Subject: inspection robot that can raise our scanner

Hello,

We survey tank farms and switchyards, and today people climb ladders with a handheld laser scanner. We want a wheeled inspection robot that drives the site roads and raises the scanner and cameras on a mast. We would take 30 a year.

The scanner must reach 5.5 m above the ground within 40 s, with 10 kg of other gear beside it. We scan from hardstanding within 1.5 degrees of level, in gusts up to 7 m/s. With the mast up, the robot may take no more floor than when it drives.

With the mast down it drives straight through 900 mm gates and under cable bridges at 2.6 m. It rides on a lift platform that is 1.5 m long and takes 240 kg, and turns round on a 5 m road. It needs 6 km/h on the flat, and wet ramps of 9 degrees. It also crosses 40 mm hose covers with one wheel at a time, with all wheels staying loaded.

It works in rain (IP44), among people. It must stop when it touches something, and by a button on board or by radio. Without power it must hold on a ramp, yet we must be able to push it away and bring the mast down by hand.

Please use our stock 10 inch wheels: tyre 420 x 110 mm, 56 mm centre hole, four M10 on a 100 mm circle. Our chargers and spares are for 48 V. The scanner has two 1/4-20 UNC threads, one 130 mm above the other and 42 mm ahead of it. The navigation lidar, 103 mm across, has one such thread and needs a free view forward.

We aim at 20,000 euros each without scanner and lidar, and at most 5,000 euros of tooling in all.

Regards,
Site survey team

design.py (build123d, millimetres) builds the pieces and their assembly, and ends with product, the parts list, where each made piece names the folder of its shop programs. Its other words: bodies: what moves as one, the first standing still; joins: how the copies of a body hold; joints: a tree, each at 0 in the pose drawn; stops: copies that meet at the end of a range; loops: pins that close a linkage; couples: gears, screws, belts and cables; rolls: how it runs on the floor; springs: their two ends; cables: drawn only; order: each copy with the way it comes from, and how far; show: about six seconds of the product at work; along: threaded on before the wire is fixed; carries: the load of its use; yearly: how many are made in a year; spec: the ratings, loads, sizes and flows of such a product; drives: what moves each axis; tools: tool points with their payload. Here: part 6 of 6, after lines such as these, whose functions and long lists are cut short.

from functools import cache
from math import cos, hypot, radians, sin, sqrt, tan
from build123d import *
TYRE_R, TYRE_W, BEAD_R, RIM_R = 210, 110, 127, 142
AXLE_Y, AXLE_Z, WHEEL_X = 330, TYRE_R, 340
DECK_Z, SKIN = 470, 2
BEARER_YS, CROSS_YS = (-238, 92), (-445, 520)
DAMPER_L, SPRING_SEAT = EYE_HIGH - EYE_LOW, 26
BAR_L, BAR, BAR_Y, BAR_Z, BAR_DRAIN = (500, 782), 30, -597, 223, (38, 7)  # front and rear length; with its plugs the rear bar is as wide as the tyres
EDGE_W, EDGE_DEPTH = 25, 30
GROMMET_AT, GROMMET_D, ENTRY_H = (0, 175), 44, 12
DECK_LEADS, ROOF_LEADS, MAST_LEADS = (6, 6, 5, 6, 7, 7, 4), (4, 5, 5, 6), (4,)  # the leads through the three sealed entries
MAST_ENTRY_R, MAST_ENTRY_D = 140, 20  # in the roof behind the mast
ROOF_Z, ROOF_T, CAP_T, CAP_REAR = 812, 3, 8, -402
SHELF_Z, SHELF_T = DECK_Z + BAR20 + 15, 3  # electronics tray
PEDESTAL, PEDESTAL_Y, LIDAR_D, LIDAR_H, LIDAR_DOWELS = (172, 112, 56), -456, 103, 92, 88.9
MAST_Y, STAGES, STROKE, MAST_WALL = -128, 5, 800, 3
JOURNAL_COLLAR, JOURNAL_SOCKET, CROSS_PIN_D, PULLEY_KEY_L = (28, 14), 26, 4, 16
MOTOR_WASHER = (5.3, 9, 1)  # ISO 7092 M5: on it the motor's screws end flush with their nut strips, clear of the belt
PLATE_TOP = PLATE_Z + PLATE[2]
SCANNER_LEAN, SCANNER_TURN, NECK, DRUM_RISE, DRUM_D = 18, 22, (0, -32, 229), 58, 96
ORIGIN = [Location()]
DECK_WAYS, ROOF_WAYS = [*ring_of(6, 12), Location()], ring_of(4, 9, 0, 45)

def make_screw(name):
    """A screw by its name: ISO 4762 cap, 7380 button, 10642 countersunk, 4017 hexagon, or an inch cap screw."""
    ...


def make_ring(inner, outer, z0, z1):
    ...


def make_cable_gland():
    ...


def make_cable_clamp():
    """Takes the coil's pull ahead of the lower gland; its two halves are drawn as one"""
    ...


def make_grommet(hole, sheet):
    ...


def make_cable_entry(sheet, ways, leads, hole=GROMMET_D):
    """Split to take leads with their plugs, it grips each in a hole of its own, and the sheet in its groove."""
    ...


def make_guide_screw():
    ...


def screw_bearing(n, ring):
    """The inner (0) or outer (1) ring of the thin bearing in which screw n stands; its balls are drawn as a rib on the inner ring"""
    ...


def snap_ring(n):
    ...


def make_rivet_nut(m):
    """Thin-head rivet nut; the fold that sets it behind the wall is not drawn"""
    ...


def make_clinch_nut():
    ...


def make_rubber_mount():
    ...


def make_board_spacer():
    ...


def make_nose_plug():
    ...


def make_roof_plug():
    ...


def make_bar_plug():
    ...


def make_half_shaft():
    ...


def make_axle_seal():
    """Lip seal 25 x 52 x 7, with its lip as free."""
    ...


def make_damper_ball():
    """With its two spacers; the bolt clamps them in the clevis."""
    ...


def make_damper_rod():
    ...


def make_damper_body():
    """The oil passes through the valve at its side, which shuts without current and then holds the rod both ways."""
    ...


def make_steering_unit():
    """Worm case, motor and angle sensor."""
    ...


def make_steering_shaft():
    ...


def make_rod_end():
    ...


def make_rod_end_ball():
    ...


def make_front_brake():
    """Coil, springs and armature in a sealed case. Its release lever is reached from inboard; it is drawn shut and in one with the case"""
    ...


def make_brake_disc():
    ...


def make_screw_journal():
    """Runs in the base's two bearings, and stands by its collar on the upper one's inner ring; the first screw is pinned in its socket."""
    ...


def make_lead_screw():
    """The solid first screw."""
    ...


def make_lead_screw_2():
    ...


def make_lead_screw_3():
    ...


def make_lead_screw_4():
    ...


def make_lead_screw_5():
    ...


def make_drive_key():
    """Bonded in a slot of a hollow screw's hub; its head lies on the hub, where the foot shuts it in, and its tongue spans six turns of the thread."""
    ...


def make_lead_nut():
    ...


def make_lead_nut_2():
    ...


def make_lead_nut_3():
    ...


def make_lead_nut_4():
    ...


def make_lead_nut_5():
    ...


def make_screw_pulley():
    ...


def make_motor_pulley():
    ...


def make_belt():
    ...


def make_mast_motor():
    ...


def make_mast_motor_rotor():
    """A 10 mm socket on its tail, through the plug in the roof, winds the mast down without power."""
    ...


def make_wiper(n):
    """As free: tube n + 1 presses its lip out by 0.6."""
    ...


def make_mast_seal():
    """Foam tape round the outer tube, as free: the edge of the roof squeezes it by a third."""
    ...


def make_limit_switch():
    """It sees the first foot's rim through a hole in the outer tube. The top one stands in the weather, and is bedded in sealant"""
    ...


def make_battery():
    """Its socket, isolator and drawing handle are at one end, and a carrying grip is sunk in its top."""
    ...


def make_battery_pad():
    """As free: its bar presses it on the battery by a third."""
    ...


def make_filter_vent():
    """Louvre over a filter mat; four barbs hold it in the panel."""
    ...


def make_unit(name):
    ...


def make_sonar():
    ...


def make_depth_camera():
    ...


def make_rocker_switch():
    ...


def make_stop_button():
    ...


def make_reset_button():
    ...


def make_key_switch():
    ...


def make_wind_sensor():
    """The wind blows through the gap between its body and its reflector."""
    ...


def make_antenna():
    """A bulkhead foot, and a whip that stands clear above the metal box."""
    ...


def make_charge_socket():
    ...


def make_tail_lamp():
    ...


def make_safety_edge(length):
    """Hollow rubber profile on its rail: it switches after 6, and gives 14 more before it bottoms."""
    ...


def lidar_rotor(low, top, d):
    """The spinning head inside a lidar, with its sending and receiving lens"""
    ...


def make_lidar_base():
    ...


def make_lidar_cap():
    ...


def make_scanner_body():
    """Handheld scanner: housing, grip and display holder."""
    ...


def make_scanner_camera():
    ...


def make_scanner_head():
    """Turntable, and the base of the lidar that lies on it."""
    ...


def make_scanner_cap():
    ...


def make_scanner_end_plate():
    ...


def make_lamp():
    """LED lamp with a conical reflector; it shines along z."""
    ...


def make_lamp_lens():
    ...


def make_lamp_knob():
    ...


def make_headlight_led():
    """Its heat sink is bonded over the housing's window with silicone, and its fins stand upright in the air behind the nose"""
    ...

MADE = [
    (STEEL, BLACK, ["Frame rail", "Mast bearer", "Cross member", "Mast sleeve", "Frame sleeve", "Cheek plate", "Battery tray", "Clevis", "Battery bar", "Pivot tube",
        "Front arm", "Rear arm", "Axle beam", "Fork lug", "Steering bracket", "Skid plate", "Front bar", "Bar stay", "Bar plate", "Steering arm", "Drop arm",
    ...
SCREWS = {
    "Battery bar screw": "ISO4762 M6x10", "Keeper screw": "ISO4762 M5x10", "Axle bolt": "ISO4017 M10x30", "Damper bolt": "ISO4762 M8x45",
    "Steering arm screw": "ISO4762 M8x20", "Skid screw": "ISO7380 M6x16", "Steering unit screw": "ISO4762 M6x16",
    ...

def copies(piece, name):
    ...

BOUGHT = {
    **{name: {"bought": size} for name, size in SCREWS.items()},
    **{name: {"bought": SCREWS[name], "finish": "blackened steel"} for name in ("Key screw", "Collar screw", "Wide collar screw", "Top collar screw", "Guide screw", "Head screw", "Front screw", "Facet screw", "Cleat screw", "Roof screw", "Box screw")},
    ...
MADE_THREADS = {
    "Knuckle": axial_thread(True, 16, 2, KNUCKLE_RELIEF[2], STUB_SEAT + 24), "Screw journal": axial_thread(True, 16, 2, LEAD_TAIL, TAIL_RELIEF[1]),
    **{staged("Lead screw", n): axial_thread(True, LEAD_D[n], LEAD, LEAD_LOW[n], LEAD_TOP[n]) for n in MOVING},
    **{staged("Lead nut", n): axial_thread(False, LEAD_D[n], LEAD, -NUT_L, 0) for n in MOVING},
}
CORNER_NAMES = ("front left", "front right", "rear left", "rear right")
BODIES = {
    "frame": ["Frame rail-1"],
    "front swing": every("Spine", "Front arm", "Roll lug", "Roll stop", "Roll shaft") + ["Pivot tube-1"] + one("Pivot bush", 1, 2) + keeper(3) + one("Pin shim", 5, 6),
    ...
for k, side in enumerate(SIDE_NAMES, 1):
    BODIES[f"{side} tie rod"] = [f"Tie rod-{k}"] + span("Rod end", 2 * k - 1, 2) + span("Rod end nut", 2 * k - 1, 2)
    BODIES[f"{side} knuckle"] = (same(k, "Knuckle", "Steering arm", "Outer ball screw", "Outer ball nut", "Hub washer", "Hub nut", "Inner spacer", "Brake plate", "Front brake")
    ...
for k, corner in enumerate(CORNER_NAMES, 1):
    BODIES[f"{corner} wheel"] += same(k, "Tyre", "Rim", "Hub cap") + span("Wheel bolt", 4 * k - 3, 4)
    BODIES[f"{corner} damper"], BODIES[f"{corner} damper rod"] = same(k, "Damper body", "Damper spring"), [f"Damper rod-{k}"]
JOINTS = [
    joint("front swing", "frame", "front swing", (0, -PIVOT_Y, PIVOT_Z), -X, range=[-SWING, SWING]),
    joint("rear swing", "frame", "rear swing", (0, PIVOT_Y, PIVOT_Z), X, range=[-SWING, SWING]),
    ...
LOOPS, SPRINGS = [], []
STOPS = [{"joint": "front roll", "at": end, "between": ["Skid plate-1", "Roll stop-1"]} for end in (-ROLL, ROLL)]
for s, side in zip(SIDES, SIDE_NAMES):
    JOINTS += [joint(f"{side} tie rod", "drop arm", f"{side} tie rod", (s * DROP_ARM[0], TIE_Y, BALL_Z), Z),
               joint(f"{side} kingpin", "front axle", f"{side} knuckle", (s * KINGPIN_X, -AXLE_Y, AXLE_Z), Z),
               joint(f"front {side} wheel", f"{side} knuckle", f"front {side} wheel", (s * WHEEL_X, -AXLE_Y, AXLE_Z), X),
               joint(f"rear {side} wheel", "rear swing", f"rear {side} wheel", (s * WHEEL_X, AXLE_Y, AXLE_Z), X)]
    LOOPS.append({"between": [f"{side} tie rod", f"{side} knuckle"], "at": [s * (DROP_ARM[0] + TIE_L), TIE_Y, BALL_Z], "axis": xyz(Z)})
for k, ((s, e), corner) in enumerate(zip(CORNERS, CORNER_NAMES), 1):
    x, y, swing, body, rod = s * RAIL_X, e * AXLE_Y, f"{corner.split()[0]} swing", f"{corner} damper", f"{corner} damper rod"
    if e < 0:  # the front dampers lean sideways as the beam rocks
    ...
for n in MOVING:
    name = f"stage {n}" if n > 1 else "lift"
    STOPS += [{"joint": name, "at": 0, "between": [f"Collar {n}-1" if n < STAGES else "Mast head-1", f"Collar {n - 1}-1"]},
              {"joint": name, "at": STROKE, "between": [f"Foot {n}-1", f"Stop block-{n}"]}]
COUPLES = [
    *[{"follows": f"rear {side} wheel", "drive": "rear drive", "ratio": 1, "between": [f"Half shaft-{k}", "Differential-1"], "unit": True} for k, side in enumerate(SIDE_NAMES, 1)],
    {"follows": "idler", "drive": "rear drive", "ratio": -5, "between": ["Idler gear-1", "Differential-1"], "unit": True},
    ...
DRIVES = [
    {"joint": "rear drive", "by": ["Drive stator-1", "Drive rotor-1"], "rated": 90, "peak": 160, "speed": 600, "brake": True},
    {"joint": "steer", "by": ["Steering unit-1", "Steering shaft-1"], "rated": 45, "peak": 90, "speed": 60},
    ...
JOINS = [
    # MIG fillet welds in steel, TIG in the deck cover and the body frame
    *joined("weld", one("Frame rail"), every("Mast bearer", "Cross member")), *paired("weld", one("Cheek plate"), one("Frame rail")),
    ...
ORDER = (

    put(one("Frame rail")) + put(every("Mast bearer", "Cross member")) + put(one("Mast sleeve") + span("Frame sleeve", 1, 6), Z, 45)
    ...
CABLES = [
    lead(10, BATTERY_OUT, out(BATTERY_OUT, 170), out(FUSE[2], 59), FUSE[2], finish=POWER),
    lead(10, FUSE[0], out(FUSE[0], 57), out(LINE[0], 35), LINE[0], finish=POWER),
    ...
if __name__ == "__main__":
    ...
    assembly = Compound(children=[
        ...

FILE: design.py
        *copies(make_ring(12.1, 58, 228, 250), "Drive encoder"),  # Drive encoder
        *copies(make_half_shaft(), "Half shaft"),  # Half shaft
        *copies(make_ring(25.04, 52, 268 - WHEEL_X, 283 - WHEEL_X), "Axle bearing"),  # Axle bearing
        *copies(make_axle_seal(), "Axle seal"),  # Axle seal
        *copies(make_damper_body(), "Damper body"),  # Damper body
        *copies(make_damper_rod(), "Damper rod"),  # Damper rod
        *copies(make_damper_ball(), "Damper ball"),  # Damper ball
        *copies(make_front_brake(), "Front brake"),  # Front brake
        *copies(make_brake_disc(), "Brake disc"),  # Brake disc
        *copies(make_ring(32, 44, 0, DAMPER_L - 2 * SPRING_SEAT), "Damper spring"),  # Damper spring
        *copies(make_steering_unit(), "Steering unit"),  # Steering unit
        *copies(make_steering_shaft(), "Steering shaft"),  # Steering shaft
        *copies(make_rod_end(), "Rod end"),  # Rod end
        *copies(make_rod_end_ball(), "Rod end ball"),  # Rod end ball
        *copies(make_bar_plug(), "Bar plug"),  # Bar plug
        *copies(make_safety_edge(BAR_L[0]), "Safety edge"),  # Safety edge
        *copies(make_safety_edge(BAR_L[1]), "Rear safety edge"),  # Rear safety edge
        *copies(make_headlight_led(), "Headlight LED"),  # Headlight LED
        *copies(make_nose_plug(), "Nose plug"),  # Nose plug
        *copies(make_tail_lamp(), "Tail lamp"),  # Tail lamp
        *copies(make_grommet(GROMMET_D, SHELF_T), "Grommet"),  # Grommet
        *copies(make_cable_entry(SKIN, DECK_WAYS, DECK_LEADS), "Deck cable entry"),  # Deck cable entry
        *copies(make_cable_entry(ROOF_T, ROOF_WAYS, ROOF_LEADS), "Roof cable entry"),  # Roof cable entry
        *copies(make_cable_entry(ROOF_T, ORIGIN, MAST_LEADS, MAST_ENTRY_D), "Mast cable entry"),  # Mast cable entry
        *copies(make_roof_plug(), "Roof plug"),  # Roof plug
        *copies(make_reset_button(), "Reset button"),  # Reset button
        *copies(make_key_switch(), "Key switch"),  # Key switch
        *copies(make_wind_sensor(), "Wind sensor"),  # Wind sensor
        *copies(make_antenna(), "Antenna"),  # Antenna
        *copies(make_cable_clamp(), "Cable clamp"),  # Cable clamp
        *copies(make_battery(), "Battery"),  # Battery
        *copies(make_wiper(0), "Wiper 0"),  # Wiper 0
        *copies(make_wiper(1), "Wiper 1"),  # Wiper 1
        *copies(make_wiper(2), "Wiper 2"),  # Wiper 2
        *copies(make_wiper(3), "Wiper 3"),  # Wiper 3
        *copies(make_wiper(4), "Wiper 4"),  # Wiper 4
        *copies(make_ring(4.3, 12, 0, 1.6), "Steady washer"),  # Steady washer
        *copies(make_ring(0, 4, 0, 10), "Lidar dowel"),  # Lidar dowel
        *copies(make_battery_pad(), "Battery pad"),  # Battery pad
        *copies(make_filter_vent(), "Filter vent"),  # Filter vent
        *copies(make_lead_screw(), "Lead screw"),  # Lead screw
        *copies(make_lead_screw_2(), "Lead screw 2"),  # Lead screw 2
        *copies(make_lead_screw_3(), "Lead screw 3"),  # Lead screw 3
        *copies(make_lead_screw_4(), "Lead screw 4"),  # Lead screw 4
        *copies(make_lead_screw_5(), "Lead screw 5"),  # Lead screw 5
        *copies(make_lead_nut(), "Lead nut"),  # Lead nut
        *copies(make_lead_nut_2(), "Lead nut 2"),  # Lead nut 2
        *copies(make_lead_nut_3(), "Lead nut 3"),  # Lead nut 3
        *copies(make_lead_nut_4(), "Lead nut 4"),  # Lead nut 4
        *copies(make_lead_nut_5(), "Lead nut 5"),  # Lead nut 5
        *copies(make_screw_journal(), "Screw journal"),  # Screw journal
        *copies(make_drive_key(), "Drive key"),  # Drive key
        *copies(make_ring(0, CROSS_PIN_D, 0, JOURNAL_COLLAR[0]), "Cross pin"),  # Cross pin
        *copies(screw_bearing(2, 0), "Screw bearing 2 inner ring"),  # Screw bearing 2 inner ring
        *copies(screw_bearing(2, 1), "Screw bearing 2 outer ring"),  # Screw bearing 2 outer ring
        *copies(snap_ring(2), "Snap ring 2"),  # Snap ring 2
        *copies(screw_bearing(3, 0), "Screw bearing 3 inner ring"),  # Screw bearing 3 inner ring
        *copies(screw_bearing(3, 1), "Screw bearing 3 outer ring"),  # Screw bearing 3 outer ring
        *copies(snap_ring(3), "Snap ring 3"),  # Snap ring 3
        *copies(screw_bearing(4, 0), "Screw bearing 4 inner ring"),  # Screw bearing 4 inner ring
        *copies(screw_bearing(4, 1), "Screw bearing 4 outer ring"),  # Screw bearing 4 outer ring
        *copies(snap_ring(4), "Snap ring 4"),  # Snap ring 4
        *copies(screw_bearing(5, 0), "Screw bearing 5 inner ring"),  # Screw bearing 5 inner ring
        *copies(screw_bearing(5, 1), "Screw bearing 5 outer ring"),  # Screw bearing 5 outer ring
        *copies(snap_ring(5), "Snap ring 5"),  # Snap ring 5
        *copies(make_screw_pulley(), "Screw pulley"),  # Screw pulley
        *copies(make_motor_pulley(), "Motor pulley"),  # Motor pulley
        *copies(make_belt(), "Belt"),  # Belt
        *copies(make_mast_motor(), "Mast motor"),  # Mast motor
        *copies(make_mast_motor_rotor(), "Mast motor rotor"),  # Mast motor rotor
        *copies(make_ring(*MOTOR_WASHER[:2], 0, MOTOR_WASHER[2]), "Mast motor washer"),  # Mast motor washer
        *copies(make_limit_switch(), "Limit switch"),  # Limit switch
        *copies(make_mast_seal(), "Mast seal"),  # Mast seal
        *copies(make_sonar(), "Sonar"),  # Sonar
        *copies(make_ring(0, 16, -6, 3), "Sonar transducer"),  # Sonar transducer
        *copies(make_depth_camera(), "Depth camera"),  # Depth camera
        *copies(make_rocker_switch(), "Rocker switch"),  # Rocker switch
        *copies(make_stop_button(), "Stop button"),  # Stop button
        *copies(make_charge_socket(), "Charge socket"),  # Charge socket
        *copies(make_lidar_base(), "Lidar base"),  # Lidar base
        *copies(make_ring(LIDAR_D - 9, LIDAR_D - 4, 20, 76), "Lidar window"),  # Lidar window
        *copies(make_lidar_cap(), "Lidar cap"),  # Lidar cap
        *copies(lidar_rotor(20, 78, 84), "Lidar rotor"),  # Lidar rotor
        *copies(make_cable_gland(), "Cable gland"),  # Cable gland
        *copies(make_unit("Drive controller"), "Drive controller"),  # Drive controller
        *copies(make_unit("Vehicle controller"), "Vehicle controller"),  # Vehicle controller
        *copies(make_unit("Contactor"), "Contactor"),  # Contactor
        *copies(make_unit("Line contactor"), "Line contactor"),  # Line contactor
        *copies(make_unit("Brake driver"), "Brake driver"),  # Brake driver
        *copies(make_unit("Lock driver"), "Lock driver"),  # Lock driver
        *copies(make_unit("Safety relay"), "Safety relay"),  # Safety relay
        *copies(make_unit("Stop receiver"), "Stop receiver"),  # Stop receiver
        *copies(make_unit("Main fuse"), "Main fuse"),  # Main fuse
        *copies(make_unit("Branch fuse"), "Branch fuse"),  # Branch fuse
        *copies(make_unit("Computer"), "Computer"),  # Computer
        *copies(make_unit("Network switch"), "Network switch"),  # Network switch
        *copies(make_unit("Inertial unit"), "Inertial unit"),  # Inertial unit
        *copies(make_unit("Mast driver"), "Mast driver"),  # Mast driver
        *copies(make_unit("Converter"), "Converter"),  # Converter

        *copies(make_unit("Router"), "Router"),  # Router
        *copies(make_unit("Splitter"), "Splitter"),  # Splitter
        *copies(make_rivet_nut(4), "Rivet nut"),  # Rivet nut
        *copies(make_rivet_nut(6), "Frame rivet nut"),  # Frame rivet nut
        *copies(make_clinch_nut(), "Clinch nut"),  # Clinch nut
        *copies(make_rubber_mount(), "Rubber mount"),  # Rubber mount
        *copies(make_board_spacer(), "Board spacer"),  # Board spacer
        *copies(make_scanner_body(), "Scanner body"),  # Scanner body
        *copies(make_scanner_camera(), "Scanner camera"),  # Scanner camera
        *copies(make_scanner_head(), "Scanner head"),  # Scanner head
        *copies(make_ring(DRUM_D - 9, DRUM_D - 3, -30, 12), "Scanner window"),  # Scanner window
        *copies(make_scanner_cap(), "Scanner cap"),  # Scanner cap
        *copies(make_scanner_end_plate(), "Scanner end plate"),  # Scanner end plate
        *copies(lidar_rotor(-30, 26, 78), "Scanner rotor"),  # Scanner rotor
        *copies(make_lamp(), "Lamp"),  # Lamp
        *copies(make_lamp_lens(), "Lamp lens"),  # Lamp lens
        *copies(make_lamp_knob(), "Lamp knob"),  # Lamp knob
        *copies(make_screw(SCREWS["Battery bar screw"]), "Battery bar screw"),  # Battery bar screw
        *copies(make_screw(SCREWS["Keeper screw"]), "Keeper screw"),  # Keeper screw
        *copies(make_screw(SCREWS["Axle bolt"]), "Axle bolt"),  # Axle bolt
        *copies(make_screw(SCREWS["Damper bolt"]), "Damper bolt"),  # Damper bolt
        *copies(make_screw(SCREWS["Steering arm screw"]), "Steering arm screw"),  # Steering arm screw
        *copies(make_screw(SCREWS["Skid screw"]), "Skid screw"),  # Skid screw
        *copies(make_screw(SCREWS["Steering unit screw"]), "Steering unit screw"),  # Steering unit screw
        *copies(make_screw(SCREWS["Bracket bolt"]), "Bracket bolt"),  # Bracket bolt
        *copies(make_screw(SCREWS["Drop arm screw"]), "Drop arm screw"),  # Drop arm screw
        *copies(make_screw(SCREWS["Inner ball screw"]), "Inner ball screw"),  # Inner ball screw
        *copies(make_screw(SCREWS["Outer ball screw"]), "Outer ball screw"),  # Outer ball screw
        *copies(make_screw(SCREWS["Wheel bolt"]), "Wheel bolt"),  # Wheel bolt
        *copies(make_screw(SCREWS["Retainer screw"]), "Retainer screw"),  # Retainer screw
        *copies(make_screw(SCREWS["Bar screw"]), "Bar screw"),  # Bar screw
        *copies(make_screw(SCREWS["Deck screw"]), "Deck screw"),  # Deck screw
        *copies(make_screw(SCREWS["Skirt screw"]), "Skirt screw"),  # Skirt screw
        *copies(make_screw(SCREWS["Key screw"]), "Key screw"),  # Key screw
        *copies(make_screw(SCREWS["Stop screw"]), "Stop screw"),  # Stop screw
        *copies(make_screw(SCREWS["Collar screw"]), "Collar screw"),  # Collar screw
        *copies(make_screw(SCREWS["Wide collar screw"]), "Wide collar screw"),  # Wide collar screw
        *copies(make_screw(SCREWS["Top collar screw"]), "Top collar screw"),  # Top collar screw
        *copies(make_guide_screw(), "Guide screw"),  # Guide screw
        *copies(make_screw(SCREWS["Foot screw"]), "Foot screw"),  # Foot screw
        *copies(make_screw(SCREWS["Top foot screw"]), "Top foot screw"),  # Top foot screw
        *copies(make_screw(SCREWS["Brake plate screw"]), "Brake plate screw"),  # Brake plate screw
        *copies(make_screw(SCREWS["Brake screw"]), "Brake screw"),  # Brake screw
        *copies(make_screw(SCREWS["Cleat screw"]), "Cleat screw"),  # Cleat screw
        *copies(make_screw(SCREWS["Clamp screw"]), "Clamp screw"),  # Clamp screw
        *copies(make_screw(SCREWS["Base tube screw"]), "Base tube screw"),  # Base tube screw
        *copies(make_screw(SCREWS["Base screw"]), "Base screw"),  # Base screw
        *copies(make_screw(SCREWS["Mast bolt"]), "Mast bolt"),  # Mast bolt
        *copies(make_screw(SCREWS["Lead nut screw"]), "Lead nut screw"),  # Lead nut screw
        *copies(make_screw(SCREWS["Motor pulley screw"]), "Motor pulley screw"),  # Motor pulley screw
        *copies(make_screw(SCREWS["Mast motor screw"]), "Mast motor screw"),  # Mast motor screw
        *copies(make_screw(SCREWS["Guard screw"]), "Guard screw"),  # Guard screw
        *copies(make_screw(SCREWS["Limit switch screw"]), "Limit switch screw"),  # Limit switch screw
        *copies(make_screw(SCREWS["Head screw"]), "Head screw"),  # Head screw
        *copies(make_screw(SCREWS["Body bolt"]), "Body bolt"),  # Body bolt
        *copies(make_screw(SCREWS["Plinth screw"]), "Plinth screw"),  # Plinth screw
        *copies(make_screw(SCREWS["Steady screw"]), "Steady screw"),  # Steady screw
        *copies(make_screw(SCREWS["Corner screw"]), "Corner screw"),  # Corner screw
        *copies(make_screw(SCREWS["Front screw"]), "Front screw"),  # Front screw
        *copies(make_screw(SCREWS["Facet screw"]), "Facet screw"),  # Facet screw
        *copies(make_screw(SCREWS["Side screw"]), "Side screw"),  # Side screw
        *copies(make_screw(SCREWS["Rear screw"]), "Rear screw"),  # Rear screw
        *copies(make_screw(SCREWS["Roof screw"]), "Roof screw"),  # Roof screw
        *copies(make_screw(SCREWS["Cap screw"]), "Cap screw"),  # Cap screw
        *copies(make_screw(SCREWS["Camera screw"]), "Camera screw"),  # Camera screw
        *copies(make_screw(SCREWS["Camera bracket screw"]), "Camera bracket screw"),  # Camera bracket screw
        *copies(make_screw(SCREWS["Lid screw"]), "Lid screw"),  # Lid screw
        *copies(make_screw(SCREWS["Box screw"]), "Box screw"),  # Box screw
        *copies(make_screw(SCREWS["Stop plate screw"]), "Stop plate screw"),  # Stop plate screw
        *copies(make_screw(SCREWS["Pedestal screw"]), "Pedestal screw"),  # Pedestal screw
        *copies(make_screw(SCREWS["Unit screw"]), "Unit screw"),  # Unit screw
        *copies(make_screw(SCREWS["Tray screw"]), "Tray screw"),  # Tray screw
        *copies(make_screw(SCREWS["Board screw"]), "Board screw"),  # Board screw
        *copies(make_screw(SCREWS["Plate screw"]), "Plate screw"),  # Plate screw
        *copies(make_screw(SCREWS["Lamp bracket screw"]), "Lamp bracket screw"),  # Lamp bracket screw
        *copies(make_screw(SCREWS["Wind sensor screw"]), "Wind sensor screw"),  # Wind sensor screw
        *copies(make_screw(SCREWS["Lidar screw"]), "Lidar screw"),  # Lidar screw
        *copies(make_screw(SCREWS["Grip screw"]), "Grip screw"),  # Grip screw
        *copies(make_screw(SCREWS["Post screw"]), "Post screw"),  # Post screw
    ])

product = {
    "name": "Wheeled inspection robot with telescopic mast",
    "yearly": 30,
    "pieces": {**{name: {"folder": name.lower().replace(" ", "_"), "material": material, "finish": finish, **({"threads": MADE_THREADS[name]} if name in MADE_THREADS else {})}
                  for material, finish, names in MADE for name in names}, **BOUGHT},
    "bodies": BODIES,
    "joins": JOINS,
    "joints": JOINTS,
    "loops": LOOPS,
    "stops": STOPS,
    "couples": COUPLES,
    "springs": SPRINGS,
    "drives": DRIVES,
    "cables": CABLES,
    "tools": [{"on": "Top plate-1", "at": [0, MAST_Y, PLATE_TOP], "payload_kg": 10}],
    "rolls": {"along": [0, -1, 0], "wheels": [[f"{corner} wheel", f"Tyre-{k}"] for k, corner in enumerate(CORNER_NAMES, 1)], "driven_by": "rear left wheel"},
    "order": ORDER,
    "show": [{"move": {"rear drive": 200, "lidar rotor": 1440}, "seconds": 1.5}, {"move": {"steer": 20}, "seconds": 0.5}, {"move": {"steer": -20}, "seconds": 0.7},
             {"move": {"steer": 0}, "seconds": 0.4}, {"move": {"lift": 0.55 * STROKE}, "seconds": 2}, {"light": True, "seconds": 0.2},
             {"move": {"scanner head": 360, "scanner rotor": 2160}, "seconds": 1.5, "steady": True}, {"move": {"lift": 0}, "seconds": 1.5}],
    # With 10 kg on the plate and the mast stowed it tips at 25 degrees forward, and at 28 sideways less 4 for the rocking beam; with the mast out and the dampers locked, at 14 and 16.
    # There, 2 degrees off level, its weight holds with 540 Nm forward and 640 sideways. On mast, coil, head and 0.1 m2 of payload, a wind of 8 m/s gives 155 Nm, and a gust of 1.4 times that 305;
    # it would tip at 15 m/s. Half way out the same gust on 10 m/s gives 265 Nm, and stowed it stands in 25 m/s.
    "carries": [{"on": ["Top plate-1"], "newtons": 100}],
    "spec": {"grams": 207000, "size": [2 * WHEEL_X + TYRE_W, sum(CROSS_YS) - 2 * BAR_Y + BAR + 2 * EDGE_DEPTH, None], "volts": 48, "ip": 44, "mates": [["Front hub-1", "PCD 100"], ["Rear hub-1", "PCD 100"]]},
}
